**Kick-off: liner handling robot for grinding mills**

Crews that reline grinding mills still work under hanging steel. Maintenance contractors want a six-axis robot arm, with its own tool, that stands on a carrier inside the mill and does the lifting and placing. We expect to build 12 a year. This is a premium product: downtime costs the buyer far more than the machine, but 12 a year can carry only modest tooling.

**The work**
- Rated load is 600 kg at the tool flange, tool included. The flange follows ISO 9409-1.
- The reference liner is 820 × 392 × 108 mm and about 270 kg, with no lifting point. Two M36 × 270 bolts pass through it, 260 mm apart at mid-height. Their tapered oval heads measure 76 × 56 × 40 mm.
- Liner and bolts go into the shell together, the bolts within 2 mm of their holes.
- The wrist reaches at least 2.5 m from the centre of the mounting, with no blind sector.
- Every axis turns at 60°/s or more.
- A burst hose or lost supply must not drop the liner.

**The carrier**
- It stands level and offers a deck 1,350 mm square, with eight M30 bolts on a 1,180 mm circle, in pairs 12° either side of the diagonals.
- Frames and hoses round the deck stand 800 mm high. The body that slews on the mounting must pass above them.
- Arm, mounting and tool together weigh at most 4.2 t, without the liner.

**Surroundings and supply**
- Wet abrasive dust, IP65, 10 to 55 °C.
- A separate cabinet supplies a 600 V link, 13.5 kW in all, and 24 V. Oil comes at 110 bar.

We have a heavy machine shop with plate work, welding and sheet metal. We can also buy from foundries, forges, gear cutters, grinders, heat treaters, moulders and electronics houses.

**Design reasoning**

**What 600 kg does at full stretch**

The reference liner and its bolts weigh 273 kg. If I hold the tool to about 120 kg, the flange carries 393 kg, so the 600 kg rating governs the arm. I take that load with its centre 400 mm ahead of the flange, about where tool and liner put it.

A telescopic boom is the obvious rival. For 2.5 m of reach, two sections with 0.5 m of overlap are still 1.5 m long when closed, so the boom can't work near its own mounting. It also needs a turning head at its tip. A jointed arm folds, so I choose that: shoulder 500 mm out from the upright axis, link 1,300 mm, forearm 1,025 mm with a 55 mm offset. The wrist centre reaches 500 + 1,300 + √(1,025² + 55²) = 2,826 mm.

Stretched level, the load alone puts 600 × 9.81 × 3.015 m = 18 kN m on the shoulder (A2). With link, forearm and wrist I estimate 35 kN m. Through a 240:1 reducer that is 35,000 / 240 = 146 N m at a motor that gives 70 N m at stall, so a bare drive loses.

A hydropneumatic cylinder between the column's tail and the link takes most of it. With the link level it pulls 84 kN on a 310 mm lever, which is 26 kN m. That leaves 9 kN m for a reducer rated at 14. With the link upright the lever shrinks to about 4 mm, and the drive holds a level forearm almost alone, at about 13 kN m. Leaning back, the pull changes sides and lifts again. With the forearm level I estimate about 14 kN m there, which is all that A2 is rated for. With the link at its lowest, 20° down, the cylinder pulls 106 kN on 270 mm, or 29 kN m. If the elbow is then folded back under the link, the weights balance only about 7 of that. A2 must hold the rest, which is above its rating but within its 35 kN m peak.

**The other axes**

- **A1** lifts no weight, but its bearing takes the tilt: 35 kN m plus 1,830 kg × 9.81 × 0.5 m gives 44 kN m, against 90. About 12,000 kg m² of inertia on 13 kN m rated gives 1.1 rad/s².
- **A3** sees 600 × 9.81 × 1.715 m = 10.1 kN m, plus about 3 for the wrist, against 14.
- **A4 and A5** see about 600 × 9.81 × 0.69 m = 4.1 kN m, plus some 0.2 for the moving end of the wrist, against 4.5.
- **A6** turns a liner that hangs 140 mm off its axis: 273 × 9.81 × 0.14 m = 375 N m, against 2,200.

Cycloidal reducers with their own main bearings suit all six, because each doubles as the joint. Ratios follow from 3,000 rpm motors. The total is 255:1 on A4 and A5, which gives 70°/s, and 162:1 on A6.

**Keeping weight out of the wrist**

Three 30 kg motors at the wrist would be simple. Behind the elbow, 1.47 m further back, they take 90 × 9.81 × 1.47 m = 1.3 kN m off A3. I put them there and lead their torque forward through three nested shafts of 65, 50 and 30 mm. Bevel gears and toothed belts carry it on to A5 and A6.

The forearm is aluminium and the shafts are steel. Over 619 mm and 45 K they part by 0.3 mm, so the shafts are fixed in the wrist and slide in splines at the spur wheels. The whole wrist then comes off with 18 nose screws. The price is that the A5 and A6 motors must follow A4, which the controller does.

The A5 joint has room for only eleven M12 screws. Two 16 mm spring pins back them up. At peak torque they would see 11 kN m / (2 × 0.122 m) = 45 kN each, against 85.

**Castings, plate and bar**

At twelve a year, patterns pay and dies don't. Base, column, link, wrist body and swing housing are sand-cast ductile iron. The link is cranked sideways and hollow, which suits a core better than welded plate. Its slimmest part, just short of the elbow, sees about 17 kN m on 1.35 × 10⁶ mm³, or 13 MPa, so the 22 mm wall serves stiffness.

The forearm is A356, heat treated to T6, because its weight hangs beyond the link. At both ends of the link, 36 M16 screws hold the reducer's carrier. At 80 kN each and a friction of 0.12 they grip 45 kN m, against a 35 kN m peak. At the elbow they are driven through three open pockets.

The plates of the seat and of the tool's frame are cut from S355, and the tool's covers from 2 mm sheet. Shafts and pins are turned from 42CrMo4, gears from 16MnCr5. Motors, reducers, bearings, bevel sets, belts and counterbalance are bought.

**Getting above the deck frames**

Bolted straight to the deck, the slewing joint would sit 370 mm up. A welded seat 560 mm high lifts it to 930 mm. The seat is a 780 mm drum with a 10 mm wall between two plates, and a gusset stands between the two bolts of each pair. At the A1 bearing's 90 kN m limit the drum sees 90 × 10⁶ / (4.6 × 10⁶) = 20 MPa. The top is faced after welding and stress relief, since welding would pull a finished face out of flat.

**Holding a liner that has no handle**

An electromagnet lets go when its current fails. Clamping the liner's edges leaves the bolts to a second device. I grip the bolts instead, and the liner rides on their shanks.

In each gripper a 50/28 cylinder draws two fingers behind the oval head and pulls it onto an anvil. At 110 bar it gives 1,348 mm² × 11 N/mm² = 14.8 kN. The head bears on the anvil up to 31 mm above and below its axis, so that resists 460 N m, and half the liner asks 170. Each cylinder has its own check valve and gas reservoir. Two spring-return valves in series must both have current before the fingers open. A laser camera finds the holes in the shell.

**Cables that must not twist**

Eleven leads and hoses pass the slewing joint. The tube through it is only 285 mm long, too short to twist them ±185°. In the base they lie in one 70 mm conduit that rolls on and off a drum, so they only bend. A stop lever that tips 32° either way lets the column pass 180°.

Further on, two 60 mm conduits run inside the link, leave through its side, and hang over a bent rail at the elbow. One feeds the forearm motors. The other arcs freely to the tool.

**Building and servicing it**

Base, A1 reducer and column are joined first. The cable drum goes in from below, and the unit is bolted to the seat. Link, forearm, spur wheels, wrist and rear motors follow, then the counterbalance, harness and tool. Every gear room has fill and drain plugs, and each axis has a gauge cartridge for finding zero.

**Check against the brief**

- Load 600 kg: not shown with the arm stretched or the forearm level, since estimated link weights leave little or nothing to spare on A2 to A5. The weights and their centres have to be worked out from the model, and the motors' torque and the cylinder's gas pressure for 10 to 55 °C. Missed as a lasting load with the link near its lowest and the elbow folded back, where the counterbalance asks more of A2 than its rating. With an empty flange it does so even when the forearm hangs plumb: the arm's own weight then balances (35 − 18 − 3) × cos 20° = 13 of the 29 kN m, which leaves 16 against 14. The controller must stop the elbow from folding that far while the link is low, and sooner when the flange is empty; the limit has to be worked out for both, and costs some room close to the mounting. The liner with the tool is 393 kg.
- Reach: met, 2,826 mm. No blind sector: met, ±185°.
- Speed: met under light load by the gearing, 70°/s on the slowest axes. Missed when 600 kg is lifted on a level forearm: at 60°/s A3 would need 13 kN m × 1.05 rad/s = 14 kW from an 8.5 kW motor, and A2, leaning back, 14 × 1.05 = 15 kW. One such motor would outrun the 13.5 kW supply, so I ask the buyer: may each, moving alone, lift the full load at 8.5 / 14 = 0.61 rad/s, or 35°/s less losses? A4 and A5 miss 60°/s under full load too: they would need 4.3 × 1.05 = 4.5 kW before losses, which is all that their motors give. They need larger motors, or the same leave from the buyer.
- Bolts within 2 mm: to be tested with the camera.
- Liner held after a burst hose or lost supply: provided for in each cylinder, to be tested.
- Deck and bolts: met, 1,200 mm square on a deck of 1,350, with 33 mm holes for M30. Clearance over the frames: met, 930 mm against 800.
- Mass: met on an estimate of 3,360 kg against 4,200, to be weighed.
- Flange: met, ISO 9409-1 size 200.
- IP65 and 10 to 55 °C: to be tested.
- 13.5 kW: to be tested on a working cycle. The motors add up to 39 kW, so the controller must share the supply.
- Cost: not costed. The patterns and core boxes have to be priced, to show that 12 a year can carry them.

Some weak spots remain. All must be settled before release:

- If the counterbalance loses its gas at full stretch and full load, A2's brake holds 120 × 240 = 28.8 kN m plus friction, against 35. It must be replaced by one of more than 35,000 / 240 = 146 N m; the margin, the jolt that a sudden stop then gives a reducer with a 35 kN m peak, and room for a longer motor have to be worked out.
- The liner must be carried with its bolts tilted up 8° or more, or it can creep along the shanks. A sprung catch on the tool must hold it from the shell side and draw back just before the liner sinks between its fitted neighbours, when the shell is near enough to keep it on the shanks. The catch's room there has to be worked out.
- With the tool conduit fitted, A4 and A6 keep to about 100° either side of their working position. I ask the buyer whether that is enough to place every liner.
- A4 and A6 have no mechanical stops. An overrun could tear the tool conduit, so they need stops or a safety-rated limit in the controller.
- Buffers hold a drive's peak torque, but are renewed after a crash at speed. The load that such a crash puts on the pins and castings behind them has to be worked out.

The model that follows still lacks A2's stronger brake, the liner catch, the elbow's limit and the guard against overrun on A4 and A6. I won't release it until all four are in, the open sums are done, and the buyer has accepted the slower lift and the narrower range of A4 and A6.

design.py (build123d, millimetres) builds the pieces and their assembly, and ends with product, the parts list, where each made piece names the folder of its shop programs. Its other words: bodies: what moves as one, the first standing still; joins: how the copies of a body hold; joints: a tree, each at 0 in the pose drawn; stops: copies that meet at the end of a range; loops: pins that close a linkage; couples: gears, screws, belts and cables; followers: pushed along until they touch; springs: their two ends; cables: drawn only; order: each copy with the way it comes from, and how far; show: about six seconds of the product at work; stands: false if it is held, hung or bolted down; mounted: what a wall, door or bench holds; yearly: how many are made in a year; spec: the ratings, loads, sizes and flows of such a product; drives: what moves each axis; tools: tool points with their payload; tolerances: datums, sizes and fits that matter, by piece. Part 1 of 7:

FILE: design.py
"""Mill liner handling robot: a six-axis 600 kg arm on its seat, with a tool that grips a liner and its two bolts."""
import math
from bisect import bisect
from collections import namedtuple
from contextlib import contextmanager
from functools import cache
from itertools import accumulate

from build123d import *


CUT = Mode.SUBTRACT
WAYS = {"+X": (1, 0, 0), "-X": (-1, 0, 0), "+Y": (0, 1, 0), "-Y": (0, -1, 0), "+Z": (0, 0, 1), "-Z": (0, 0, -1)}


def facing(way, x=0, y=0, z=0):
    """A work plane at that point which looks along an axis."""
    return Plane((x, y, z), x_dir=(0, 1, 0) if "X" in way else (1, 0, 0), z_dir=WAYS[way])


def moved(plane, x=0, y=0, z=0):
    return Plane(plane.from_local_coords((x, y, z)), x_dir=plane.x_dir, z_dir=plane.z_dir)


def behind(plane):
    return Plane(plane.origin, x_dir=plane.x_dir, z_dir=-plane.z_dir)


def polar(radius, degrees):
    return radius * math.cos(math.radians(degrees)), radius * math.sin(math.radians(degrees))


def spoke(plane, radius, degrees, z=0):
    """A work plane on a radius of another, with its x pointing outward."""
    return Plane(plane.from_local_coords((*polar(radius, degrees), z)), x_dir=plane.from_local_coords(polar(1, degrees)) - plane.origin, z_dir=plane.z_dir)


def bolt_circle(diameter, count, start=0):
    return tuple(polar(diameter / 2, start + 360 * k / count) for k in range(count))


def corners(length, width, x=0, y=0):
    return tuple((x + i * length / 2, y + j * width / 2) for i in (-1, 1) for j in (-1, 1))


# ---------------------------------------------------------------- axes and pose
SEAT_HEIGHT = 560
SHOULDER_X, SHOULDER_Z = 500, 1045
LINK_LENGTH, FOREARM_OFFSET, FOREARM_LENGTH, FLANGE_X = 1300, 55, 1025, 290
POSE = {"A1": 0, "A2": -20, "A3": 108, "A4": -2, "A5": -96, "A6": 2}
LIMITS = {"A1": (-185, 185), "A2": (-130, 20), "A3": (-100, 144), "A4": (-350, 350), "A5": (-120, 120), "A6": (-350, 350)}

# ---------------------------------------------------------------- threads and fits
PITCH = {3: 0.5, 4: 0.7, 5: 0.8, 6: 1, 8: 1.25, 10: 1.5, 12: 1.75, 16: 2, 20: 2.5, 24: 3}
CLEAR = {3: 3.4, 4: 4.5, 5: 5.5, 6: 6.6, 8: 9, 10: 11, 12: 13.5, 16: 17.5, 20: 22, 24: 25}
CAP_HEAD = {3: (5.5, 2.5), 4: (7, 3), 5: (8.5, 4), 6: (10, 5), 8: (13, 6), 10: (16, 8), 12: (18, 10), 16: (24, 14), 20: (30, 17)}
NUTS = {8: (13, 6.8), 12: (18, 10.8)}  # ISO 4032: across flats, height
SLIP, TIGHT, SHRUNK, LEAD_IN = 0.06, 0.02, 0.02, 1  # off a spigot's diameter; interference of a bearing or pulley, and the most that a keyed gear has; chamfer at mouths and ends
EDGE_BREAK, SHEET_BREAK, EDGE_CUTTER, EDGE_TIP = 1, 0.4, 10, 2  # chamfer on cut edges that a hand meets, and on those of thin sheet; its cutter, whose tip runs so far under the edge
EASY, SNUG = 0.24, 0.04  # off a spigot that is large, or hardened and not ground; off a ground one
JOURNAL_GRIP, RIM_GRIP = 0.012, 0.04  # interference of a ring on its k5 journal, and of a seal's rim in its seat
Key = namedtuple("Key", "width height length seat way")  # DIN 6885 A
KEY = Key(8, 7, 20, 4, 3.1)  # also on the two hollow shafts, whose walls take no deeper one
CORD, MOTOR_CORD, RING_CORNER = 3, 1.5, 1.4  # an O-ring lies in a pilot's chamfer of so many cords, squeezed by 18%
OIL_PLUG, TIE_PLUG, PLUG_THREAD = (16, 1.5, 10), (10, 1, 8), 18  # DIN 906: thread, pitch, length
Circlip = namedtuple("Circlip", "d thick groove width back lug")
BORE_CLIP, SHAFT_CLIP = Circlip(52, 2, 55, 2.15, 4.7, 6.7), Circlip(40, 1.75, 37.5, 1.85, 4.4, 6)  # DIN 472 and DIN 471
SET_M, SET_LENGTH, SET_TIP, SET_SINK = 8, 12, 2, 2  # ISO 4027; its cone sinks so deep into a dimple in the shaft

# ---------------------------------------------------------------- bought drive units
Reducer = namedtuple("Reducer", "flange body carrier pilot neck thick length bore case_m case_holes out_m out_holes")
POCKET_ANGLES = (10, 130, 250)
CLUSTER = ((95, (-18, 0, 18)), (125, (-22.5, -7.5, 7.5, 22.5)), (155, (-24, -12, 0, 12, 24)))
BASE_REDUCER = Reducer(780, 700, 650, 160, 25, 50, 150, 140, 16, bolt_circle(745, 36, 5), 20, tuple(polar(305, a + b) for a in (109, 229, 349) for b in (-24, -17, -10, 10, 17, 24)))
ARM_REDUCER = Reducer(505, 430, 390, 120, 23, 40, 155, 38, 16, bolt_circle(470, 30), 16, tuple(polar(r, a + b) for a in POCKET_ANGLES for r, row in CLUSTER for b in row))
ROLL_REDUCER = Reducer(360, 310, 260, 140, 100, 15, 125, 80, 10, bolt_circle(336, 36, 5), 12, bolt_circle(216, 16))
BEND_REDUCER = Reducer(360, 310, 272, 100, 18, 18, 93, 46, 10, tuple(polar(168, a) for a in range(-144, 145, 16)), 12, tuple(polar(124, a) for a in range(90, 271, 18)))
FLANGE_REDUCER = Reducer(290, 212, 190, 100, 16, 18, 120, 46, 8, bolt_circle(268, 28), 12, bolt_circle(156, 12, 15))
Motor = namedtuple("Motor", "square length flange pilot holes m shaft reach key")
CAPPED_REDUCERS, CARRIER_CAP = (BEND_REDUCER, FLANGE_REDUCER), (47, 7)  # until the cap is in, an anvil reaches the input shaft through the carrier
MAIN_MOTOR = Motor(196, 420, 18, 180, bolt_circle(215, 4, 45), 12, 38, 80, Key(10, 8, 63, 5, 3.3))  # IEC 60072 flange FF215
WRIST_MOTOR = Motor(162, 315, 14, 130, bolt_circle(165, 4, 45), 10, 32, 58, Key(10, 8, 45, 5, 3.3))  # IEC 60072 flange FF165
MOTOR_BEARING = (80, -30, -12)  # outside, from, to
MOTOR_BOSS_D, SEAL_BOSS_D, PILOT_LAND, INPUT_D, INPUT_TEETH, INPUT_HUB_D, ECCENTRIC = 268, 84, 32, 36, 25, 60, (30, 58)
INPUT_GEARS = {"A1": (192, 140), "A2": (200, 140), "A3": (415, 380)}  # length of the gear, and of the bolt or stud that draws it onto its motor's shaft
DRAW_M, DRAW_THREAD, DRAW_SEAL, DRAW_TROUGH = 12, 30, (12.2, 18, 1.5), (32, 14)  # DIN 332 centre thread in each motor's shaft; the A1 sump clears the bolt's head
CAST_ROOM = 5  # between a reducer and the raw wall of its pocket
B6205, B6009, B6308, B61909, B61918, NEEDLE_BEARING = (25, 52, 15), (45, 75, 16), (40, 90, 23), (45, 68, 12), (90, 125, 18), (40, 52, 36)  # bore, outside, width
INPUT_SEAL, BEND_SEAL, CARTRIDGE_SEAL, PIVOT_SEAL = (40, 62, 7), (32, 47, 7), (32, 47, 7), (90, 125, 12)  # DIN 3760
SEAL_GAP = 3  # between a bearing and the seal behind it
O_RINGS = {"Arm O-ring": (ARM_REDUCER.body, CORD), "Bend O-ring": (BEND_REDUCER.body, CORD), "Flange O-ring": (FLANGE_REDUCER.body, CORD), "Motor O-ring": (WRIST_MOTOR.pilot, MOTOR_CORD)}

# ---------------------------------------------------------------- seat and base
SEAT_SQUARE, SEAT_ROUND, SEAT_TOP, SEAT_FOOT, SEAT_HOLE = 1200, 1380, 36, 20, 600
SEAT_STOCK, SEAT_LAND_D, SEAT_TIES = 4, 720, bolt_circle(660, 8)  # the top is faced after welding, all but a land inside the base
DRUM_D, DRUM_WALL = 780, 10
GUSSET_THICK, GUSSET_TOP_R, GUSSET_FOOT_R, GUSSET_ANGLES = 20, 680, 610, (45, 135, 225, 315)
FOOT_SQUARE, FOOT_ROUND, FOOT_THICK, SPOT_DEPTH = 1050, 1280, 36, 2
ANCHORS = tuple(polar(590, a + b) for a in GUSSET_ANGLES for b in (-12, 12))
FOOT_PIN_ANGLE, FOOT_PIN_D, FOOT_PIN_ENDS = 135, 20, (-28, 32)
FOOT_PINS = bolt_circle(1200, 2, FOOT_PIN_ANGLE)
CONE_FOOT_R, CONE_TOP_R, CONE_TOP_Z, BASE_WALL, BASE_RING = 518, 394, 285, 20, 52
WINDOW_ANGLES, WINDOW, WINDOW_Z = (-30, 90), (140, 115), 185
PANEL_FACE, PANEL_SIZE, PANEL_OPENING, PANEL_THICK = facing("-X", -520, 0, 132), (424, 180), (364, 140), 6
PANEL_HOLES, MOTOR_ROW, SOCKET_ROW = corners(396, 152), 22, -44
MOTOR_SOCKETS, MOTOR_CUTOUT, MOTOR_SOCKET_HOLES = ((88, MOTOR_ROW), (-88, MOTOR_ROW)), (112, 35), corners(130, 32)  # heavy-duty connectors of size 24 B, for A1 to A3 and for A4 to A6
SOCKETS = {"Data socket": (130, 25), "Tool socket": (20, 20), "Camera socket": (-30, 16), "Pressure coupling": (-80, 20), "Return coupling": (-135, 25)}  # place along the row, thread
EARTH_STUD, LUG_THICK = (0, MOTOR_ROW), 1.5
POWER_GLAND_M, POWER_GLANDS = 32, tuple((x + step, 0) for x, _ in MOTOR_SOCKETS for step in (50, 0, -50))  # A1 to A6, in the floor of the sealed box behind the motor sockets
STOP_ANGLE, POST_INNER_R, POST_OUTER_R, POST_WIDTH, POST_TOP, POST_LEAN = 45, 421, 555, 190, 425, 34
POST_FOOT = Plane.XY.rotated((0, 0, STOP_ANGLE))
LEVER_R, LEVER_THICK, LEVER_WIDTH, LEVER_LENGTH, LEVER_Z, STOP_PIN_D = 400, 25, 60, 225, 215, 20
LEVER_TILT, STOP_PAD, STOP_PAD_AT = 32, (120, 25, 20), 135  # the lever tips so far, onto a pad so far along it
CABLE_TUBE, TUBE_COLLAR = (130, 5, 155, 440), (148, 5, 10)  # diameter, wall, from, to; its collar is shut in over the carrier
# The harness loop of A1: a conduit runs along the base's wall, turns back and lies round a drum on the cable tube. A1 rolls it on and off, so its leads and hoses bend and don't twist
LOOP_D, LOOP_OUTER_R, LOOP_BEND_ANGLE, LOOP_CLAMP_HEIGHT, LOOP_CLAMP_HOLES = 70, 447, 340, 60, ((0, -57), (0, 57))
TRAY_D, TRAY_DRAIN, LOOP_PLATE, TRAY_HOLES = 950, 260, 6, tuple(polar(330, a) for a in (100, 155, 210))
TRAY_FACE = Plane.XY.offset(SEAT_STOCK + LOOP_PLATE)
TRAY_CLAMP_FACE = spoke(spoke(TRAY_FACE, 350, 240), 0, 78)
REEL_FACE = spoke(Plane.XY, 0, 185, 145)
REEL_D, REEL_WALL, REEL_HEIGHT, REEL_SPAN, REEL_HUB = 290, 3, 125, (14, 290), (150, 50)  # the leads come in through the gap in its shell
REEL_CLAMP_FACE = behind(spoke(moved(Plane.XY, (REEL_D + LOOP_D) / 2), 0, 90))
TUBE_DIMPLES = tuple(Plane((*polar(CABLE_TUBE[0] / 2, a), WINDOW_Z), z_dir=(*polar(1, a), 0)) for a in WINDOW_ANGLES)  # the drum's set screws are reached through the windows

# ---------------------------------------------------------------- column, in the base's coordinates
A1_OUT = facing("+Z", z=370)
FLOOR_Z, TUB_WALL, FLOOR_RELIEF, MOTOR_PAD = 412, 18, (95, 275, 10), (190, 190, 24)
TUB_ROWS = ((370, -355, 355, 355, 2), (415, -355, 355, 355, 2), (460, -355, 358, 356, 2), (540, -355, 410, 372, 2.5), (620, -355, 468, 384, 3), (700, -355, 505, 388, 3.4))  # z, back, front, half width, fullness
A1_MOTOR_R, A1_MOTOR_ANGLE, A1_SEAL_DEPTH, A1_NEEDLE_DEPTH = 178, 125, 53, 117  # the pinion runs in a needle bearing just above its teeth: 5 kN at rated torque, 14 kN at the peak
A1_PIN_FACE = spoke(A1_OUT, 305, 109)  # a pin clocks the column, and so lines the motor up with that bearing
A1_MOTOR_SEAT = Plane((*polar(A1_MOTOR_R, A1_MOTOR_ANGLE), 416), x_dir=(*polar(1, A1_MOTOR_ANGLE + 90), 0), z_dir=(0, 0, 1))
HUB_FACE_Y = 110
A2_OUT = facing("-Y", SHOULDER_X, HUB_FACE_Y, SHOULDER_Z)
A2_MOTOR_SEAT = Plane((SHOULDER_X, 435, SHOULDER_Z), x_dir=(0, 0, -1), z_dir=(0, 1, 0))
DRIVE_CHEEK = ((815, 1045), (797, 922), (745, 815), (645, 712), (490, 635), (325, 585), (160, 575), (62, 640), (55, 790), (115, 1010), (235, 1220), (400, 1345), (570, 1352), (730, 1260))
DRIVE_CHEEK_LEVELS = ((125, 10), (160, 2), (230, 0), (300, 4), (330, 12))  # y, inset
CHEEK_RIBS, RIB_THICK, WEB_THICK, WEB_BACK = 8, 18, 28, 48
TIE_D, CHEEK_TIES, TAIL_TIE = 9, bolt_circle(550, 8), (-560, 820)  # holes that hold a casting down while it is machined
FLOOR_TIES = tuple(polar(245, a) for a in (180, *range(210, 331, 12), 360))
TUB_DRAIN = Plane((*polar(TUB_ROWS[0][3] + 2, 150), FLOOR_Z + 7), z_dir=(*polar(1, 150), 0))
TIE_WALL = Plane((0, 16, FLOOR_Z), x_dir=(*polar(1, 18), 0), z_dir=(*polar(1, -72), 0))  # from the tail to the drive cheek, against the counterbalance's pull
TIE_WALL_THICK, TIE_ARCH, TIE_PORT = 40, (210, 180), (-205, 130, 70)  # the arch spans the cable tube, the port takes the motor leads
TAIL = ((-290, 455), (-375, 490), (-435, 560), (-520, 628), (-690, 728), (-762, 825), (-738, 922), (-640, 955), (-520, 940), (-420, 835), (-320, 720), (-265, 600))
BALANCER_Y, TAIL_HALF, TAIL_GAP = -62, 128, 150
TAIL_LEVELS = ((-123, 30), (-95, 10), (0, 0), (95, 10), (123, 30))
TAIL_SLOT = ((-728, 1000), (-728, 815), (-690, 775), (-500, 655), (-382, 537), (-382, 702), (-250, 702), (-250, 1000))
TAIL_PAD, TAIL_PIP = (-660, 960), (-715, 745)  # x and z of the cast pads on and under the cheeks
TAIL_DRAIN = (-402, 30)  # x and diameter, out of the foot of the slot
TAIL_PIVOT, TAIL_BOSS_D, PIN_D, PIN_HEAD_D, PIN_HEAD = (-670, 850), 96, 50, 66, 8
TAIL_FACES = [facing(name, TAIL_PIVOT[0], BALANCER_Y + side * TAIL_HALF, TAIL_PIVOT[1]) for side, name in ((-1, "-Y"), (1, "+Y"))]
DOG_FACE = Plane((*polar(354, STOP_ANGLE + 180), 396), x_dir=(*polar(1, STOP_ANGLE - 90), 0), z_dir=(*polar(1, STOP_ANGLE + 180), 0))
DOG_SIZE, DOG_HOLES, DOG_FOOT = (40, 44, 68), ((-44, 0), (44, 0)), (128, 20)  # A1's peak torque puts 100 kN on it: 430 MPa in the worse screw, 570 MPa in its hardened foot
DOG_SINK, DOG_SHOULDER, DOG_CORNER = 16, 22, 5.5  # its foot is let into a milled pocket, whose shoulders take the shear
DOG_POCKET = Plane(DOG_FACE.from_local_coords((0, DOG_SIZE[1] / 2)), x_dir=DOG_FACE.x_dir, z_dir=-DOG_FACE.y_dir)
CHEEK_FACE, LEDGE_Z, CHEEK_PLATE_THICK = facing("-Y", y=-255), 440, 10
CHEEK_PLATE_HOLES = ((-228, 560), (-232, 660), (330, 560), (440, 660))
CHEEK_RIM = ((0, 446), (-150, 448), (-236, 490), (-256, 660), (-248, 835), (-192, 968), (-66, 1083), (138, 1213), (360, 1300), (520, 1318), (680, 1245), (768, 1070), (735, 875), (610, 730), (450, 605), (290, 492), (160, 450))
CHEEK_CROWN = ((40, 600), (-15, 602), (-60, 630), (-80, 720), (-75, 810), (-35, 895), (55, 985), (215, 1095), (390, 1190), (520, 1215), (635, 1165), (695, 1045), (660, 910), (545, 790), (385, 690), (225, 625), (115, 604))
CHEEK_LEVELS = ((-265, 0), (-318, 0.04), (-358, 0.18), (-384, 0.5), (-392, 1))  # y, share of the way from rim to crown
CHEEK_WALL = 8
CHEEK_SCREWS = ((600, 1150), (665, 1025), (580, 860), (335, 1135), (-60, 780), (130, 640))
CHEEK_EYE, CHEEK_EYE_D = (255, 812), 84
CHEEK_DISC, CHEEK_DISC_D, CHEEK_DISC_RISE = (455, 990), 380, 2
CHEEK_PIP = (460, 1302, 20, 84)  # x, z, radius and height of the cast pip on the cover's rim
CHEEK_SCREW_SEAT = facing("-Y", y=-285)
HUB_OPENING, HARNESS_HOLE, HARNESS_WINDOW, WINDOW_CORNER = 376, 220, ((10, 545), (300, 130)), 40
CHEEK_CLAMPS = {"Arm": (365, 830, 65), "Tool": (481, 776, 65)}  # x, z, heading: both conduits start here, and take up A2 over the metre to their holders in the link arm
BOX_FACE = facing("-Y", 120, -265, 905)  # each board lies in a sealed box
BOX_WIDTH, BOX_HEIGHT, BOX_CORNER, BOX_WALL, BOX_FLOOR, LID_THICK = 140, 46, 6, 15, 12, 3
BOXES = {"Converter": (240, BOX_WIDTH, BOX_HEIGHT), "Tool": (144, BOX_WIDTH, BOX_HEIGHT), "Terminal": (352, 84, 80)}
BOX_CORD, BOX_GROOVE, GROOVE_INSET = 2, (3, 1.5), 10.5  # the cord is squeezed by 25% and fills 70% of its groove
GLAND_M, GLAND_PITCH, GLAND_FACE = 16, 28, facing("-Y", 0, -BOX_WIDTH / 2, 32)
SMALL_GLAND, POWER_GLAND = (22, 20, 10.2), (36, 32, 19.2)  # across flats, height, bore
BOX_GLANDS = {name: tuple(GLAND_PITCH * (k - (count - 1) / 2) for k in range(count)) for name, count in (("Converter", 7), ("Tool", 4))}
CONVERTER_SIZE, CONVERTER_HOLES = (180, 90), corners(170, 80)
BOARD_THICK, BOARD_HOLE, STANDOFF = 1.6, 3.2, 8
CONVERTER_PLUGS = tuple((23 * k, -36) for k in range(-3, 4))  # data, and the resolvers of A1 to A6

# ---------------------------------------------------------------- link arm: x from shoulder to elbow
LINK_ROWS = ((-245, -246, 95, -288, 235, 5, 0), (30, -246, 95, -288, 235, 5, 0), (200, -247, 88, -272, 228, 4.5, 0), (330, -252, 62, -243, 222, 4, 0), (480, -292, 6, -205, 216, 4, 0), (680, -347, -92, -163, 214, 4, 0), (900, -392, -185, -142, 218, 4, 0), (1030, -410, -283, -150, 218, 4, 0), (1150, -416, -292, -176, 212, 4.5, 0), (1290, -416, -294, -196, 200, 5, 0))  # x, y0, y1, z0, z1, fullness, parting
LINK_WALL, HUB_DEPTH, HUB_BOSS_D, HUB_FLOOR = 22, 245, 400, 42
HUB_FACE, HEAD_FACE = facing("-Y", y=HUB_FACE_Y), facing("-Y", LINK_LENGTH, -285)
HEAD_THICK, HEAD_ROOT_D, HEAD_TOP_D = 140, 430, 404
POCKET_R, POCKET_AXES = 113, (76, 130)
ROD_PIN = polar(320, 100)
EAR_R, EAR_GAP, EAR_THICK, EAR_BOSS_D = 48, 50, 30, 76
ROD_CHANNEL_R, ROD_CHANNEL_ANGLE = 228, 45  # the ears' gap runs on over the hub, so that the counterbalance's rod is clear with the link on its buffer; a pad inside keeps the wall
LINK_TIES, TIE_BOSS_LEVELS, TIE_BOSS_D = ((590, 10), (650, 10)), (-82, -113), 22  # each starts on a flat boss inside the far wall
TIE_BOSSES = [facing("-Y", x, y, z) for (x, z), y in zip(LINK_TIES, TIE_BOSS_LEVELS)]
HEAD_CORE, PIN_CORE = (46, 105), (50, 92)  # diameter and depth: the head's middle and the stop pins' bosses are cored from the joint face
LINK_BOSS = facing("-Y", 895, -394, -40)  # a spare fixing point, shut by a screw
CABLE_EXIT, CABLE_EXIT_SIZE = (640, 35), (170, 170)
EXIT_PAD, EXIT_HOLES = facing("-Y", 695, -140, CABLE_EXIT[1]), ((0, -25), (0, 25))  # behind the opening a bracket holds both conduits clear of its edge
EXIT_WIDTH, EXIT_THICK, EXIT_BEND, EXIT_KNEE, EXIT_ANGLE, EXIT_LEG, HOLDERS_AT = 110, 6, 8, (-72, 58), 55, 92, 56
EXIT_LINE = ((20, EXIT_THICK), (EXIT_KNEE[0], EXIT_THICK), EXIT_KNEE, tuple(a + b for a, b in zip(EXIT_KNEE, polar(EXIT_LEG, EXIT_ANGLE))))
EXIT_FACE = Plane(Pos(EXIT_KNEE[0], 0, EXIT_KNEE[1]) * Rot(0, -EXIT_ANGLE, 0) * Pos(HOLDERS_AT, 0, EXIT_THICK))
HOLDERS, HOLDER_HOLES, HOLDER_HEIGHT, HOLDER_LENGTH = {"Arm": 39, "Tool": -39}, ((-18, 0), (18, 0)), 44, 76
BAIL_D, BAIL_BEND, BAIL_SOCKET = 16, 32, 30
BAIL_FEET = ((745, -372, 135), (1245, -335, -250))
BAIL_PLAY = (0.5, 5)  # one socket locates the bail, the other takes up its scatter and is filled with resin
BAIL_PATH = ((745, -342, 135), (745, -525, 135), (940, -525, 62), (1110, -525, -47), (1205, -525, -155), (1245, -525, -250), (1245, -305, -250))
BUFFER_FACE, BUFFER_SIZE, BUFFER_HOLES = facing("-Z", 180, -40, -285), (90, 70, 48), ((-22, 0), (22, 0))
BUFFER_SHOULDER = 44  # backs the link's buffer, whose end meets the column's rim
EAR_BACK, OVERRUN = ((-85, -150), (-44, EAR_R)), 2  # the ears' back edge, from the pin; degrees from a limit to its buffer

# ---------------------------------------------------------------- counterbalance
BARREL_D, BARREL_BORE, BARREL_FROM, BARREL_TO, ROD_D, ROD_LENGTH = 130, 100, 60, 680, 50, 766
FLASK_D, FLASK_FROM, FLASK_TO, FLASK_SIDE, FLASK_UP = 110, 370, 720, 90, 80
ROD_NECK_D, ROD_NECK_LENGTH = 36, 140  # narrower than the eye for as far as the rod dips between the ears
ROD_EYE_WIDTH, TAIL_WASHER = 40, (PIN_D + 0.2, 78, 4)  # the rod's eye floats between the cast ears; the barrel's lies between washers chosen to suit the cast slot

# ---------------------------------------------------------------- forearm: x along the A4 axis, from the elbow
FOREARM_ROWS = ((-240, -138, 268, -208, 208, 4, 0), (-100, -165, 255, -240, 214, 3.6, 0), (50, -176, 228, -250, 214, 3.2, 0), (250, -172, 196, -218, 204, 2.5, 0), (380, -190, 192, -202, 200, 2.1, 0), (475, -203, 203, -203, 203, 2, 0))
FOREARM_WALL = 22
A3_OUT = facing("-Y", 0, HEAD_FACE.origin.Y, -FOREARM_OFFSET)
A3_MOTOR_SEAT = Plane((0, 255, -FOREARM_OFFSET), x_dir=(0, 0, 1), z_dir=(0, 1, 0))
ELBOW_BOSS_D = 516
REAR_FACE, REAR_SIZE, REAR_R, REAR_RIM, REAR_Y = facing("-X", -262), (420, 430), 110, 30, 65
REAR_HOLES = (*corners(390, 170, REAR_Y), *corners(170, 400, REAR_Y + 20))
REAR_PINS, REAR_PIN_D = ((-130, 0), (260, 30)), 10
MOTOR_PLATE_THICK = 24
BULKHEAD_FACE, BULKHEAD_THICK, BULKHEAD_BOSS = facing("-X", -124), 24, (176, 28)
HOUSING_D, HOUSING_FLANGE_D, HOUSING_FLANGE, HOUSING_HOLES = 122, 164, 10, bolt_circle(146, 6, 30)  # the spur wheels' steel housing
NOSE_FACE, NOSE_D, NOSE_BORE, NOSE_HOLES = facing("+X", 495), 420, 330, bolt_circle(386, 18, 10)
NOSE_THICK, SKIRT_D, SKIRT_LENGTH = 30, 340, 50
BRACKET_FACE, BRACKET_HOLES, BRACKET_THICK = facing("-Y", y=-215), ((385, 20), (435, 20)), 8
CLAMPS = ((372, 160, 95), (552, 158, 80))  # x, z, heading of the conduit
CLAMP_HOLES, CLAMP_HEIGHT, CLAMP_LENGTH, CONDUIT_D = ((0, -52), (0, 52)), 55, 56, 60
# Where a conduit ends, its clamp squeezes a slit rubber star round each lead and hose: their diameters, and their places in each star
LEADS = {"A1": 19, "A2": 19, "A3": 19, "A4": 14, "A5": 14, "A6": 14, "Data": 10, "Tool": 8, "Camera": 6, "Pressure": 10, "Return": 10} | {f"{axis} resolver": 8 for axis in POSE}
STAR_THICK, STARS = 20, {
    "Loop": {"A1": (0, 21), "A2": (0, 0), "A3": (0, -21), "A4": (17, 10), "A5": (17, -10), "A6": (-17, -10), "Data": (-15, 10), "Tool": (28, 0), "Camera": (15, 23), "Pressure": (-26, 3), "Return": (-16, 22)},
    "Arm": {"A3": (0, 0), "A4": (-6, 18), "A5": (-19, 0), "A6": (-6, -18), "A3 resolver": (11, -17), "A4 resolver": (19, -6), "A5 resolver": (19, 6), "A6 resolver": (11, 17)},
    "Tool": {"Tool": (0, 12), "Pressure": (-10, -6), "Return": (10, -6)},
}
SPLITTER_FACE, SPLITTER_HOLES = facing("+Z", 320, -70, 210), ((-52, 0), (52, 0))
SPLITTER_OUTLETS = {axis: [(-CONDUIT_D / 2 - 12, 26 * k - 22, z) for z in (56, 32)] for k, axis in enumerate(("A5", "A6", "A4", "A3"))}  # power and resolver lead
REEL_WAY = (((100, -108, -72), (-1, 0, -0.1)), ((12, -62, -60), (-0.35, 0.8, 0.5)), ((0, 0, 50), (0, 0, 1)))  # places and headings of the leads in the loop drum
LINK_ENTRIES, LINK_WAY = ((-16, -260, 38), (44, -260, -14)), ((160, -148, 50), (330, -120, 38), (490, -155, 34))
ARM_CONDUIT = ((735, -430, 85), (860, -465, 155), (970, -445, 160), (1080, -455, 95), (1210, -535, -35), (1290, -535, -185), (1305, -500, -245))  # both conduits belly out from the bail, with slack for the stretched elbow
TOOL_CONDUIT = ((725, -440, 15), (875, -480, 90), (965, -515, 100), (1085, -555, 30), (1175, -595, -50), (1300, -590, -235))
TOOL_ARC = ((2110, -285, 930), (2245, -280, 950), (2355, -245, 975), (2435, -195, 975), (2500, -120, 960), (2545, 5, 925), (2530, 140, 920), (2460, 380, 910), (2330, 395, 885), (2220, 185, 840))  # the tool conduit's free length, in the base's coordinates, with slack for A5's whole range
BAND_D, BAND_WIDTH = CONDUIT_D + 6, 20
FAN_TIE = ((-20, 271), (24, 273), (42, 255), (24, 238), (-20, 235), (-66, 235), (-82, 251), (-66, 268))  # y and z of the tie round the leads that fan out on the forearm
EYE_FACE, LOAD_BOSS, BREATHER_FACE = facing("+Z", -120, 0, 228), facing("+Z", -226, -20, 282), facing("+Z", 368, 22, 246)
EYE_BOSS_D = 56
FEED_RIB = (34, 40)  # on the bulkhead: feeds its boss from the eye boss as the casting freezes
A3_MOTOR_FLANGE = 32  # the motor boss is cored out behind it
ELBOW_STOP_R, ELBOW_PIN_ANGLES, ELBOW_PIN_D, ELBOW_PIN_SEAT, ELBOW_PIN_LENGTH, ELBOW_BUMPER, ELBOW_LUG = 294, (195, 150), 60, 75, 175, (60, 25, 10), (90, 60)
ELBOW_PINS = tuple(polar(ELBOW_STOP_R, a) for a in ELBOW_PIN_ANGLES)
LUG_ENDS = (ELBOW_PIN_ANGLES[0] + LIMITS["A3"][1] + 12, ELBOW_PIN_ANGLES[1] + LIMITS["A3"][0] - 12)  # pin and buffer take up 11 degrees
# Wrist drive: motor's place (y, z), pinion teeth, wheel teeth, the wheel's back and shoulder, its bearing and seal, the shaft's diameter, bore, journal and front end
Train = namedtuple("Train", "motor pinion wheel back front number bearing seal d bore journal end")
TRAINS = {
    "A4": Train((165, 0), 40, 70, -174, -134, 3915, (75, 105, 23), (75, 100, 10), 65, 53, 65, 560),
    "A5": Train((0, 108), 32, 40, -222, -174, 3912, (60, 85, 19), (60, 80, 8), 50, 33, 45, 677),
    "A6": Train((0, -108), 32, 40, -254, -222, 3909, (45, 68, 16), (45, 62, 8), 30, 0, 25, 722),
}
SPLINE_MODULE, SPLINE_PLAY, SPLINE_LENGTH, SPLINE_NECK, END_CAP = 1.25, 0.08, 32, 16, (35, 7)  # the shafts plug into the wheels, and slide there as the forearm warms
HUB_OVERHANG = {"A4": 44, "A5": 2, "A6": 2}  # of a wheel's hub, past its seal
STACK_END, STACK_SHOULDER_D = 20, 51  # a spigot behind the last wheel runs in the motor plate, whose bearing and shim shut the nested wheels and their bearings in
SHAFT_SEAM, SEAM_SPIGOTS, SPIGOT_LENGTH = 100, {"A5": 42, "A6": 16}, 20  # the inner shafts are longer than the lathe, so their spline ends are welded on
MODULE, FACE_WIDTH, BACKLASH, PINION_BACK, PINION_HUB_D, KEY_FROM_END = 3, 26, 0.15, -280, 58, 14
PINION_SEAT, PINION_WASHER = 54, (13.5, 44, 4)  # an end screw and washer clamp each pinion against its motor's shoulder

# ---------------------------------------------------------------- wrist: origin at the wrist centre
A4_OUT, A5_OUT, A6_OUT = facing("-X", -500), facing("-Y", y=122), facing("+X", 260)
ROOT_PROFILE = ((182, -385), (183, -340), (178, -280), (164, -215), (135, -150))  # radius, x
FORK_GAP, LIP_GAP, FORK_THROAT = 126, 153, ((128, 126), (157, 128), (198, 157), (380, 157))  # along and beside the swing housing at its limit
BEND_BUMPER, BEND_BUMPER_AT = (50, 8, 6), 228  # diameter, height, stud
NEAR_FACE, FAR_FACE = facing("-Y", y=-186), facing("+Y", y=236)
CAPSULE_FROM, CAPSULE_TO, CAPSULE_WIDTH, BEND_HOUSING_R, BEND_RIM_R = -343, 185, 204, 226, 197
SIDE_ARM_SEAT, SIDE_ARM_HOLES, SIDE_ARM_PINS = facing("-Y", y=-FORK_GAP), ((-272, -80), (-272, 80), (-208, -48), (-208, 48)), ((-196, 0), (-331, 0))  # a piece of its own, so that the A5 seat can be bored
CROSS_X, BEVEL_ROOM_D, ROOT_TIES = -272, 176, corners(120, 240)
ROOT_POCKET = 66
ROOT_FACE, ROOT_PLATE_D, ROOT_PLATE_THICK, ROOT_RIM, ROOT_HOLES = facing("-X", -368), 230, 28, 16, bolt_circle(204, 4, 45)
RETAINER_D, RETAINER_THICK, RETAINER_NIP, RETAINER_HOLES = 110, 6, 0.1, bolt_circle(95, 4)  # clamps the outer ring that locates the inner shafts
CARTRIDGE_D, CARTRIDGE_LENGTH, CARTRIDGE_FLANGE_D, CARTRIDGE_FLANGE, CARTRIDGE_HOLES = 90, 113, 118, 12, bolt_circle(104, 4, 45)
SUPPORT_D, SUPPORT_LENGTH = 70, 16  # a short cartridge, whose floating bearing takes the belt's pull off the A5 reducer
BEVEL_SHAFT, BEVEL_KEYS, BEVEL_BEARING = (-154, 51), (-135, 34), 58
BEVELS, BEVEL_TOE = {"A5": (32, 40, 3.25), "A6": (20, 25, 3.2), "Pivot": (20, 25, 3.2)}, 0.77  # teeth of pinion and wheel, module; the teeth begin at this share of the cone
SHIM, PIVOT_KEY, PIVOT_HUB_END = 1, 52, 72  # a shim behind each bevel gear is chosen to set its mounting distance
PINION_NOSE, WHEEL_NOSE, A5_PINION_NOSE, A5_WHEEL_NOSE, END_WASHER, END_THREAD = 30, 26, 51, 42, (11, 34, 3), 24  # from the apex; an end screw and washer draw a gear onto its shim
A5_HUB_D, A5_SET_AT, A5_SET_ANGLES = 64, 84, (-120, 120)  # on the hollow shaft two set screws do that; their dimples are spotted once the shim is chosen
A5_INPUT_END, A6_INPUT_END = FAR_FACE.origin.Y - A5_OUT.origin.Y + BEVEL_SHAFT[1], A6_OUT.origin.X - 30
PULLEY_D, PULLEY_LENGTH, BELT_WIDTH, BELT_THICK = 80.1, 40, 30, 3  # HTD 8M, 32 teeth
IDLER_SCREW, IDLER_THROW, IDLER_D, IDLER_HEIGHT = (-161, 43), 5, 59.8, 51  # 24 teeth, inside the belt; turned about its screw, it sets the belt's length by 2.5 either way
IDLER = (IDLER_SCREW[0] + IDLER_THROW, IDLER_SCREW[1])
COVER_HEIGHT, COVER_EDGE, COVER_WALL, COVER_SEAT = 76, 56, 6, 14
COVER_HOLES = (*corners(256, 160, -108), (164, 0))
COVER_PAD_D, COVER_PAD_HEIGHT, COVER_PADS = 24, 5, COVER_HOLES[2:4]  # in the A5 oil room, behind the two cover screws that stand over it
COVER_BOSS_D, COVER_BOSS_BLEND = 36, 3  # each screw's boss runs up into the roof, and walls its counterbore off from the belt
SWING_HUB_D, SWING_NOSE_D, SWING_SIDE, SWING_DISC_D, SWING_DISC, SWING_LIP_D, SWING_LIP, SWING_ROOM_D, SWING_BOSS_D = 216, 240, 121, 284, 22, 294, 18, 160, 156
SWING_PINS, SWING_PIN_D = (polar(122, -78), polar(122, 78)), 16  # spring pins: they take the torque where the nose leaves no room for screws, and give enough for the spigot alone to centre
SWING_BEADS, SWING_RELIEF = (172, 190), (312, 396, 3)  # a ring is milled off them where they pass the notch pin and the drum's rim
SWING_WEB, WEB_BACK_X, WEB_PORTS = facing("+X", 110), 84, bolt_circle(126, 4, 45)  # carries the A6 input's floating bearing, just behind the bevel wheel; the oil passes its ports

# ---------------------------------------------------------------- tool: x along the A6 axis
FLANGE_D, FLANGE_REGISTER, FLANGE_PIN_D = 250, 125, 12  # ISO 9409-1-200, M12
FLANGE_PIN, *FLANGE_HOLES = bolt_circle(200, 12, 90)
FLANGE_RIM = (280, 3, 9)  # carries the A6 notch
ADAPTER_THICK, ADAPTER_PILOT, FRAME_THICK, SHEET, SHEET_BEND = 50, 100, 20, 2, 3
TOOL_HALF, TOOL_BACK, TOOL_FRONT = 288, FLANGE_X + ADAPTER_THICK, 664
HOOD = ((TOOL_BACK, 150), (492, 150), (580, 109), (641, -20))
BELLY_Z, BELLY_HALF, SIDE_BOTTOM, SKIRT_TOP, SKIRT_KNEE = -310, 240, -278, -206, 440
SUPPORT_FACE, PLATE_FACE = facing("+X", TOOL_BACK), facing("+X", TOOL_FRONT - FRAME_THICK)
PLATE_TOP, SHEET_HOLE, WINDOW_DOWN = -20, 7, 36
RIB_Y, RIB_BACK_Z, RIB_FRONT_Z, RIB_TIE = 222, (-160, -25, 110), (-235, -145, -55), (560, -285)
HOOD_SCREW_X, BELLY_SCREW_X, SKIRT_SCREWS = (382, 462), (515, 610), (60, 140)
SIDE_SCREWS = ((TOOL_BACK + 10, 120), (TOOL_BACK + 10, -170), (TOOL_FRONT - 10, -45), (TOOL_FRONT - 10, -245))
INLET, INLET_HOLES = (433, 140), bolt_circle(92, 4, 45)
# Two grippers clamp the oval heads of the liner's own bolts against an anvil. The liner rides on their shanks, and is carried with them tilted 8 degrees up or more, so that it lies against the guides' noses
GRIPS = ((-130, -140), (130, -140))  # y, z
LINER_X, LINER_SIZE, LINER_BOLT_D, LINER_BOLT_LENGTH, LINER_SAG = 684, (108, 820, 392), 36, 270, 1
GUIDE_BACK, GUIDE_FLOOR, ANVIL_X, GUIDE_LIP, GUIDE_BORE, GUIDE_D, GUIDE_NOSE_D, GUIDE_FLANGE_D, GUIDE_FLANGE = 476, 594, 612, 642, 124, 156, 150, 200, 15
GUIDE_HOLES, CYLINDER_HOLES, GUIDE_FLATS = bolt_circle(178, 4, 45), bolt_circle(140, 4, 45), 158
SENSOR_X, SENSOR_ANGLE, SENSOR_REACH, RAMP_DEPTH, RAMP_ANGLE = 536, 70, 15, 4.5, 4  # a ramp on the slider: the gap is 5.1 open, 2.3 on a new head and 1.6 shut on nothing
GUIDE_SLOT, HEAD_POCKET, GUIDE_CORNER, GUIDE_HOLE = (32, 121), (64, 84, 22), 5.5, 36
SLIDER_BACK, SLIDER_LENGTH, SLIDER_SLOT, SLIDER_RECESS, FINGER_X, FINGER_Z, FINGER_THICK, FINGER_PIN_D = 490, 62, 30, 70, 536, 46, 20, 10
GRIP_SPARE, GRIP_OPEN, FINGER_SWING = 10, 40, 9  # stroke that is left for a worn head once the fingers pull on a new one, and stroke that lets it go
BOLT_HEAD, HEAD_NECK = (76, 56, 40), (42, 40)  # an oval taper: long, wide, deep, and its small end
HOOK = tuple((ANVIL_X - FINGER_X + down, (BOLT_HEAD[0] - (BOLT_HEAD[0] - HEAD_NECK[0]) * down / BOLT_HEAD[2]) / 2) for down in (16, 29))  # lies on the head's flank
FINGER = ((-10, 14, 4), (28, 14, 1), (28, 39, 6), (HOOK[0][0] - 8, 39, 6), (*HOOK[0], 1), (*HOOK[1], 1), (HOOK[1][0], 60.4, 1), (94, 60.4, 1), (68, 50.5, 6), (30, 50.5, 6), (12, 56, 1), (-10, 56, 4))  # from the pin and the guide's axis, and the fillet
SPRING_X, SPRING_D, SPRING_WIRE, SPRING_SEAT = 20, 10, 1.2, 5
SPRING_LENGTH = 2 * (FINGER[0][1] + SPRING_SEAT)
SPRING_PRELOAD = 14  # free, it is so much longer, and still lifts the upper finger when both stand wide open
CAMERA_BOX, CAMERA_HOLES, CAMERA_WINDOW = ((490, 12, 52), (572, 212, 100)), ((505, 76), (550, 76)), (170, 40)
CAMERA_PANE, CAMERA_GROMMET, GROMMET_HOLE = (190, 56, 3), (-292, -64), 12
HOOD_LEAD = ((498, 60, 160), (530, -30, 143), (562, -140, 128), (595, -172, 114), (630, -180, 78), (652, -180, 50))  # the camera's lead, with its plug between the fourth and fifth place
VALVE_AT, VALVE_HOLES = (-152, 82), ((0, -50), (0, 50))
LOCK_PORTS = ((-10, 66, -88), (10, 66, -88))  # on the valve block of each cylinder
TOOL_BOX_FACE = Plane((452, RIB_Y + FRAME_THICK / 2, -10), x_dir=(-1, 0, 0), z_dir=(0, 1, 0))
TOOL_BOARD_SIZE, TOOL_BOARD_HOLES = (100, 90), corners(90, 80)
BOARD_HOLES = {"Converter": CONVERTER_HOLES, "Tool": TOOL_BOARD_HOLES}
TOOL_PLUGS = ((2, 36), (-40, 22), (-40, -8), (-32, -30), (-12, -30))  # trunk, camera, valves, two sensors

# ---------------------------------------------------------------- mastering: on each axis a gauge pushes a cartridge's feeler into a notch on the next link
GAUGE_M, GAUGE_LUG, GAUGE_HEIGHT, NOTCH_SHANK, NOTCH_HEAD = 8, (60, 24, 13), 39, (6, 10), (10, 17)
Mark = namedtuple("Mark", "notch_on gauge_on radius level notch_angle gauge_angle")
MARKS = {  # they meet at A1 = 0, A2 = -120, A3 = 90 and A5 = 0
    "A1": Mark(A1_OUT, A1_OUT, 372, -BASE_REDUCER.neck, 130, 130),
    "A2": Mark(A2_OUT, HUB_FACE, 275, HUB_FACE_Y - DRIVE_CHEEK_LEVELS[0][0], 300, 180),
    "A3": Mark(A3_OUT, HEAD_FACE, 235, -ARM_REDUCER.neck, 186, 96),
    "A5": Mark(A5_OUT, A5_OUT, 168, -BEND_REDUCER.neck, -56, -56),
}
NOTCH_FACES = {axis: spoke(m.notch_on, m.radius, m.notch_angle, m.level) for axis, m in MARKS.items()}
GAUGE_FACES = {axis: spoke(m.gauge_on, m.radius, m.gauge_angle, m.level + GAUGE_HEIGHT) for axis, m in MARKS.items()}
A4_NOTCH, A6_NOTCH, FEELER_D, FEELER_M, FEELER_HOLE, LONG_FEELER = 30, (134, 16.5 * 360 / len(FLANGE_REDUCER.case_holes)), 6, 3, 6.8, 74  # along the A4 reducer's case; radius and angle on the tool flange's rim; both met at 0
GAUGE_FACES |= {"A4": facing("+X", SKIRT_D / 2, 0, NOSE_THICK + A4_NOTCH), "A6": behind(spoke(A6_OUT, *A6_NOTCH, -LONG_FEELER))}

# ---------------------------------------------------------------- where each link stands
BASE = Pos(0, 0, SEAT_HEIGHT)
COLUMN = BASE * Rot(0, 0, POSE["A1"])
LINK = COLUMN * Pos(SHOULDER_X, 0, SHOULDER_Z) * Rot(0, POSE["A2"], 0)
ELBOW = LINK * Pos(LINK_LENGTH, 0, 0) * Rot(0, POSE["A3"], 0)
FORE = ELBOW * Pos(0, 0, FOREARM_OFFSET)
STRAIGHT = FORE * Pos(FOREARM_LENGTH, 0, 0)
WRIST = STRAIGHT * Rot(POSE["A4"], 0, 0)
SWING = WRIST * Rot(0, POSE["A5"], 0)
TOOL = SWING * Rot(POSE["A6"], 0, 0)


def on(frame, plane, x=0, y=0, z=0, turn=0):
    """A place on a work plane of a link."""
    return frame * plane.location * Pos(x, y, z) * Rot(0, 0, turn)


def point(frame, x=0, y=0, z=0):
    return (frame * Pos(x, y, z)).position


def way(frame, x=0, y=0, z=1):
    return point(frame, x, y, z) - point(frame)


TAIL_EYE = point(COLUMN, TAIL_PIVOT[0], BALANCER_Y, TAIL_PIVOT[1])
ROD_EYE = point(LINK, ROD_PIN[0], BALANCER_Y, ROD_PIN[1])
BALANCER_SPAN = (ROD_EYE - TAIL_EYE).length
BALANCER = Plane(TAIL_EYE, x_dir=way(COLUMN, 0, 1, 0), z_dir=ROD_EYE - TAIL_EYE).location
EAR_FOOT, EAR_TIP = (point(Pos(SHOULDER_X, BALANCER_Y, SHOULDER_Z) * Rot(0, LIMITS["A2"][0] - OVERRUN, 0), ROD_PIN[0] + x, 0, ROD_PIN[1] + z) for x, z in EAR_BACK)
EAR_STOP_FACE = Plane(EAR_TIP + (EAR_FOOT - EAR_TIP).normalized() * 47, x_dir=(0, 1, 0), z_dir=(EAR_FOOT - EAR_TIP).cross(Vector(0, 1, 0))).offset(-BUFFER_SIZE[2])
LEVER_FACE = Plane((*polar(LEVER_R, STOP_ANGLE), LEVER_Z), x_dir=(*polar(1, STOP_ANGLE + 90), 0), z_dir=(*polar(1, STOP_ANGLE), 0))
SKIRT_SLOPE = Vector(SKIRT_KNEE - TOOL_BACK, 0, SIDE_BOTTOM - SKIRT_TOP).normalized()
SKIRT_FACE = Plane((TOOL_BACK, 0, SKIRT_TOP), x_dir=SKIRT_SLOPE, z_dir=(SKIRT_SLOPE.Z, 0, -SKIRT_SLOPE.X))
SKIRT_RUN = (BELLY_Z - SKIRT_TOP) / SKIRT_SLOPE.Z
BELLY_BACK = TOOL_BACK + SKIRT_RUN * SKIRT_SLOPE.X
BELLY_ENDS = (BELLY_BACK + 1, TOOL_FRONT)
BENT = Rot(0, LIMITS["A5"][0], 0)
THROAT_FACES = [Plane(point(frame, BEND_BUMPER_AT, 0, FORK_THROAT[-1][1]), z_dir=-way(frame)) for frame in (BENT, Rot(180, 0, 0) * BENT)]
PAD_FACES = [Plane(point(frame, -side * (LEVER_WIDTH / 2 + STOP_PAD[2]), STOP_PAD_AT, LEVER_THICK / 2), x_dir=way(frame, 0, 1, 0), z_dir=way(frame, side, 0, 0)) for side in (-1, 1) for frame in [LEVER_FACE.location * Rot(0, 0, side * LEVER_TILT)]]
OIL_PORTS = {  # to fill and to drain each gear room
    "A2": [moved(behind(A2_OUT), 0, side * 185, 182) for side in (-1, 1)],
    "A3": [facing(name, 0, -150, side * ELBOW_BOSS_D / 2 - FOREARM_OFFSET) for side, name in ((-1, "-Z"), (1, "+Z"))],
    "spur gears": [facing("+Z", 150, side * 145, MOTOR_PLATE_THICK) for side in (-1, 1)],
    "bevel gears": [Plane(face.origin + (0, 36, 0), z_dir=face.z_dir) for face in THROAT_FACES],
    "A5": [moved(FAR_FACE, 0, side * 130, -4) for side in (-1, 1)],
    "A6": [Plane((x, 0, z), z_dir=(x, 0, z)) for x, z in bolt_circle(SWING_HUB_D, 3)[1:]],
    "A1": [facing("+Y", 0, BASE_REDUCER.flange / 2, -38), facing("-Z", *polar(300, WINDOW_ANGLES[0]), -BASE_REDUCER.length - 20)],  # the drain is reached through a window of the base
    "A4": [facing(name, 0, side * ROLL_REDUCER.body / 2, -64) for side, name in ((-1, "-Y"), (1, "+Y"))],
}
PORT_DEPTHS = {"A2": 24, "A3": 44, "spur gears": 25, "bevel gears": 100, "A5": 24, "A6": 28, "A1": 66, "A4": 27}
LUG_FACES = [Plane(point(frame, ELBOW_STOP_R, -205), z_dir=side * way(frame)) for side, end in zip((-1, 1), LUG_ENDS) for frame in [Pos(0, 0, -FOREARM_OFFSET) * Rot(0, -end, 0)]]
SENSOR_FACE = Plane((*polar(GUIDE_D / 2, SENSOR_ANGLE), SENSOR_X - GUIDE_BACK), z_dir=(*polar(1, SENSOR_ANGLE), 0))

A5_DIMPLES = [Plane((*polar(TRAINS["A5"].journal / 2, a), FOREARM_LENGTH + CROSS_X - A5_SET_AT), z_dir=(*polar(1, a), 0)) for a in A5_SET_ANGLES]
A5_SET_FACES = [Plane((*polar(A5_HUB_D / 2, a), A5_SET_AT), z_dir=(*polar(1, a), 0)) for a in A5_SET_ANGLES]
HUB_SET_FACES = [Plane((*polar(REEL_HUB[0] / 2, a), WINDOW_Z - REEL_FACE.origin.Z - LOOP_PLATE), z_dir=(*polar(1, a), 0)) for a in WINDOW_ANGLES]
RAMP_TILT = Rot(0, 0, SENSOR_ANGLE) * Rot(0, 90 + RAMP_ANGLE, 0)
RAMP_FACE = Plane(Pos(*polar(GUIDE_BORE / 2 - RAMP_DEPTH, SENSOR_ANGLE)) * RAMP_TILT)


# ================================================================ features
CUTTERS = []


@contextmanager
def machining():
    """Takes the holes and seats that are listed under it off the piece in one cut."""
    CUTTERS.append([])
    yield
    add(CUTTERS.pop(), mode=CUT)


def feature(kind, *sizes, mode):
    if CUTTERS and mode is CUT:
        CUTTERS[-1] += kind(*sizes, mode=Mode.PRIVATE).solids()
    else:
        kind(*sizes, mode=mode)


def turned(profile, plane=Plane.XY, mode=Mode.ADD):
    """Revolves corners (radius, height) or (radius, height, fillet) about the plane's normal."""
    feature(revolve, Plane(plane.origin, x_dir=plane.x_dir, z_dir=-plane.y_dir) * outline(profile), Axis(plane.origin, plane.z_dir), mode=mode)


def outline(points, radius=0):
    """A face through corners (x, y), or (x, y, fillet)."""
    with BuildSketch(mode=Mode.PRIVATE) as sketch:
        Polygon(*[p[:2] for p in points], align=None)
        for p in points:
            if r := p[2] if len(p) > 2 else radius:
                fillet(sketch.vertices().sort_by_distance((*p[:2], 0))[0], r)
    return sketch.face()


def oblong(length, width, radius, x=0, y=0):
    with BuildSketch(mode=Mode.PRIVATE) as sketch:
        with Locations((x, y)):
            SlotOverall(length, width) if 2 * radius == width else RectangleRounded(length, width, radius) if radius else Rectangle(length, width)
    return sketch.face()


def slab(face, plane, low, high, mode=Mode.ADD, taper=0):
    extrude(plane.offset(low) * face, high - low, dir=plane.z_dir, taper=taper, mode=mode)


def rounds(plane, diameter, low, high, points=((0, 0),), mode=Mode.ADD):
    with Locations(plane), Locations(*[(x, y, (low + high) / 2) for x, y in points]):
        feature(Cylinder, diameter / 2, abs(high - low), mode=mode)


def drilled(plane, diameter, depth, points=((0, 0),), above=0):
    rounds(plane, diameter, -depth, above, points, CUT)


def tapped(plane, m, depth, points=((0, 0),)):
    """Blind threads, with the tap drill three pitches deeper."""
    drilled(plane, m, depth, points)
    drilled(plane, round(m - PITCH[m] + 0.01, 1), depth + 3 * PITCH[m], points)


def bored(plane, diameter, depth, cord=0):
    """A seat with its lead-in, or with the corner for an O-ring of that cord."""
    r, lead = diameter / 2, RING_CORNER * cord or LEAD_IN
    turned([(0, 0), (r + lead, 0), (r, -lead), (r, -depth), (0, -depth)], plane, CUT)


def break_edges(*faces, size=EDGE_BREAK):
    chamfer([edge for face in faces for edge in face.outer_wire().edges()], size)


def deburr(sheet, across):
    """Breaks the rim of a folded sheet."""
    sides = sheet.faces().filter_by(across)
    ends = [face for face in sheet.faces().filter_by(GeomType.PLANE) if any(math.isclose(edge.length, SHEET) for edge in face.edges()) and face not in sides]
    chamfer([edge for face in (*sides, *ends) for edge in face.edges() if not math.isclose(edge.length, SHEET)], SHEET_BREAK)


def break_rim(plane, diameter):
    """The chamfer round a faced boss; it runs on as a notch where the boss meets the body."""
    r, half = diameter / 2 - EDGE_BREAK + EDGE_TIP, EDGE_CUTTER / 2
    turned([(r, -EDGE_TIP), (r + half, half - EDGE_TIP), (r + half, EDGE_CUTTER), (r - half, EDGE_CUTTER), (r - half, half - EDGE_TIP)], plane, CUT)


def dimple(plane):
    """The seat for a set screw's cone."""
    r = SET_TIP / 2
    turned([(0, 1), (r + SET_SINK + 1, 1), (r, -SET_SINK), (r, -SET_SINK - 1), (0, -SET_SINK - 1)], plane, CUT)


def clip_groove(clip, plane):
    """The groove for a circlip that stands on the plane."""
    ring(*sorted((clip.groove, 2 * clip.d - clip.groove)), 0, clip.width, plane, CUT)


def oil_ports(room):
    m, pitch, _ = OIL_PLUG
    for face in OIL_PORTS[room]:
        drilled(face, m, PLUG_THREAD, above=1)
        drilled(face, m - pitch, PORT_DEPTHS[room])


def gauge_lug(axis):
    length, width, thick = GAUGE_LUG
    slab(oblong(length, width, width / 2, (width - length) / 2), GAUGE_FACES[axis], -thick, 0)


def stepped(outside, inside=(), edge=0.5):
    """A turned section from steps (diameter, from, to) outside and inside, with every outer corner chamfered."""
    low, high = outside[0][1], outside[-1][2]
    ring = [(d / 2, z) for d, *ends in outside for z in ends] + [(d / 2, z) for d, *ends in inside or [(0, low, high)] for z in ends][::-1]
    section = []
    for a, b, c in zip(ring[-1:] + ring, ring, ring[1:] + ring[:1]):
        into, out = (Vector(b) - Vector(a)).normalized(), (Vector(c) - Vector(b)).normalized()
        section += [(b[0] - edge * into.X, b[1] - edge * into.Y), (b[0] + edge * out.X, b[1] + edge * out.Y)] if edge and b[0] and into.cross(out).Z > 0 else [b]
    return section


def keyway(bore, low, high, key=KEY):
    slab(oblong(bore / 2 + key.way, key.width, 0, (bore / 2 + key.way) / 2), Plane.XY, low, high, CUT)


def key_seat(diameter, z, mode=CUT, key=KEY):
    """The seat for a key in a shaft along z, or the key that a bought shaft comes with."""
    slab(oblong(key.length, key.width, key.width / 2), Plane((diameter / 2, 0, z), x_dir=(0, 0, 1), z_dir=(1, 0, 0)), -key.seat, key.height - key.seat, mode)


def case_seat(plane, unit):
    """The face that a reducer's flange lies on."""
    return plane.offset(-unit.neck - unit.thick)


def pocket_depth(unit):
    return unit.length - unit.neck - unit.thick + 2
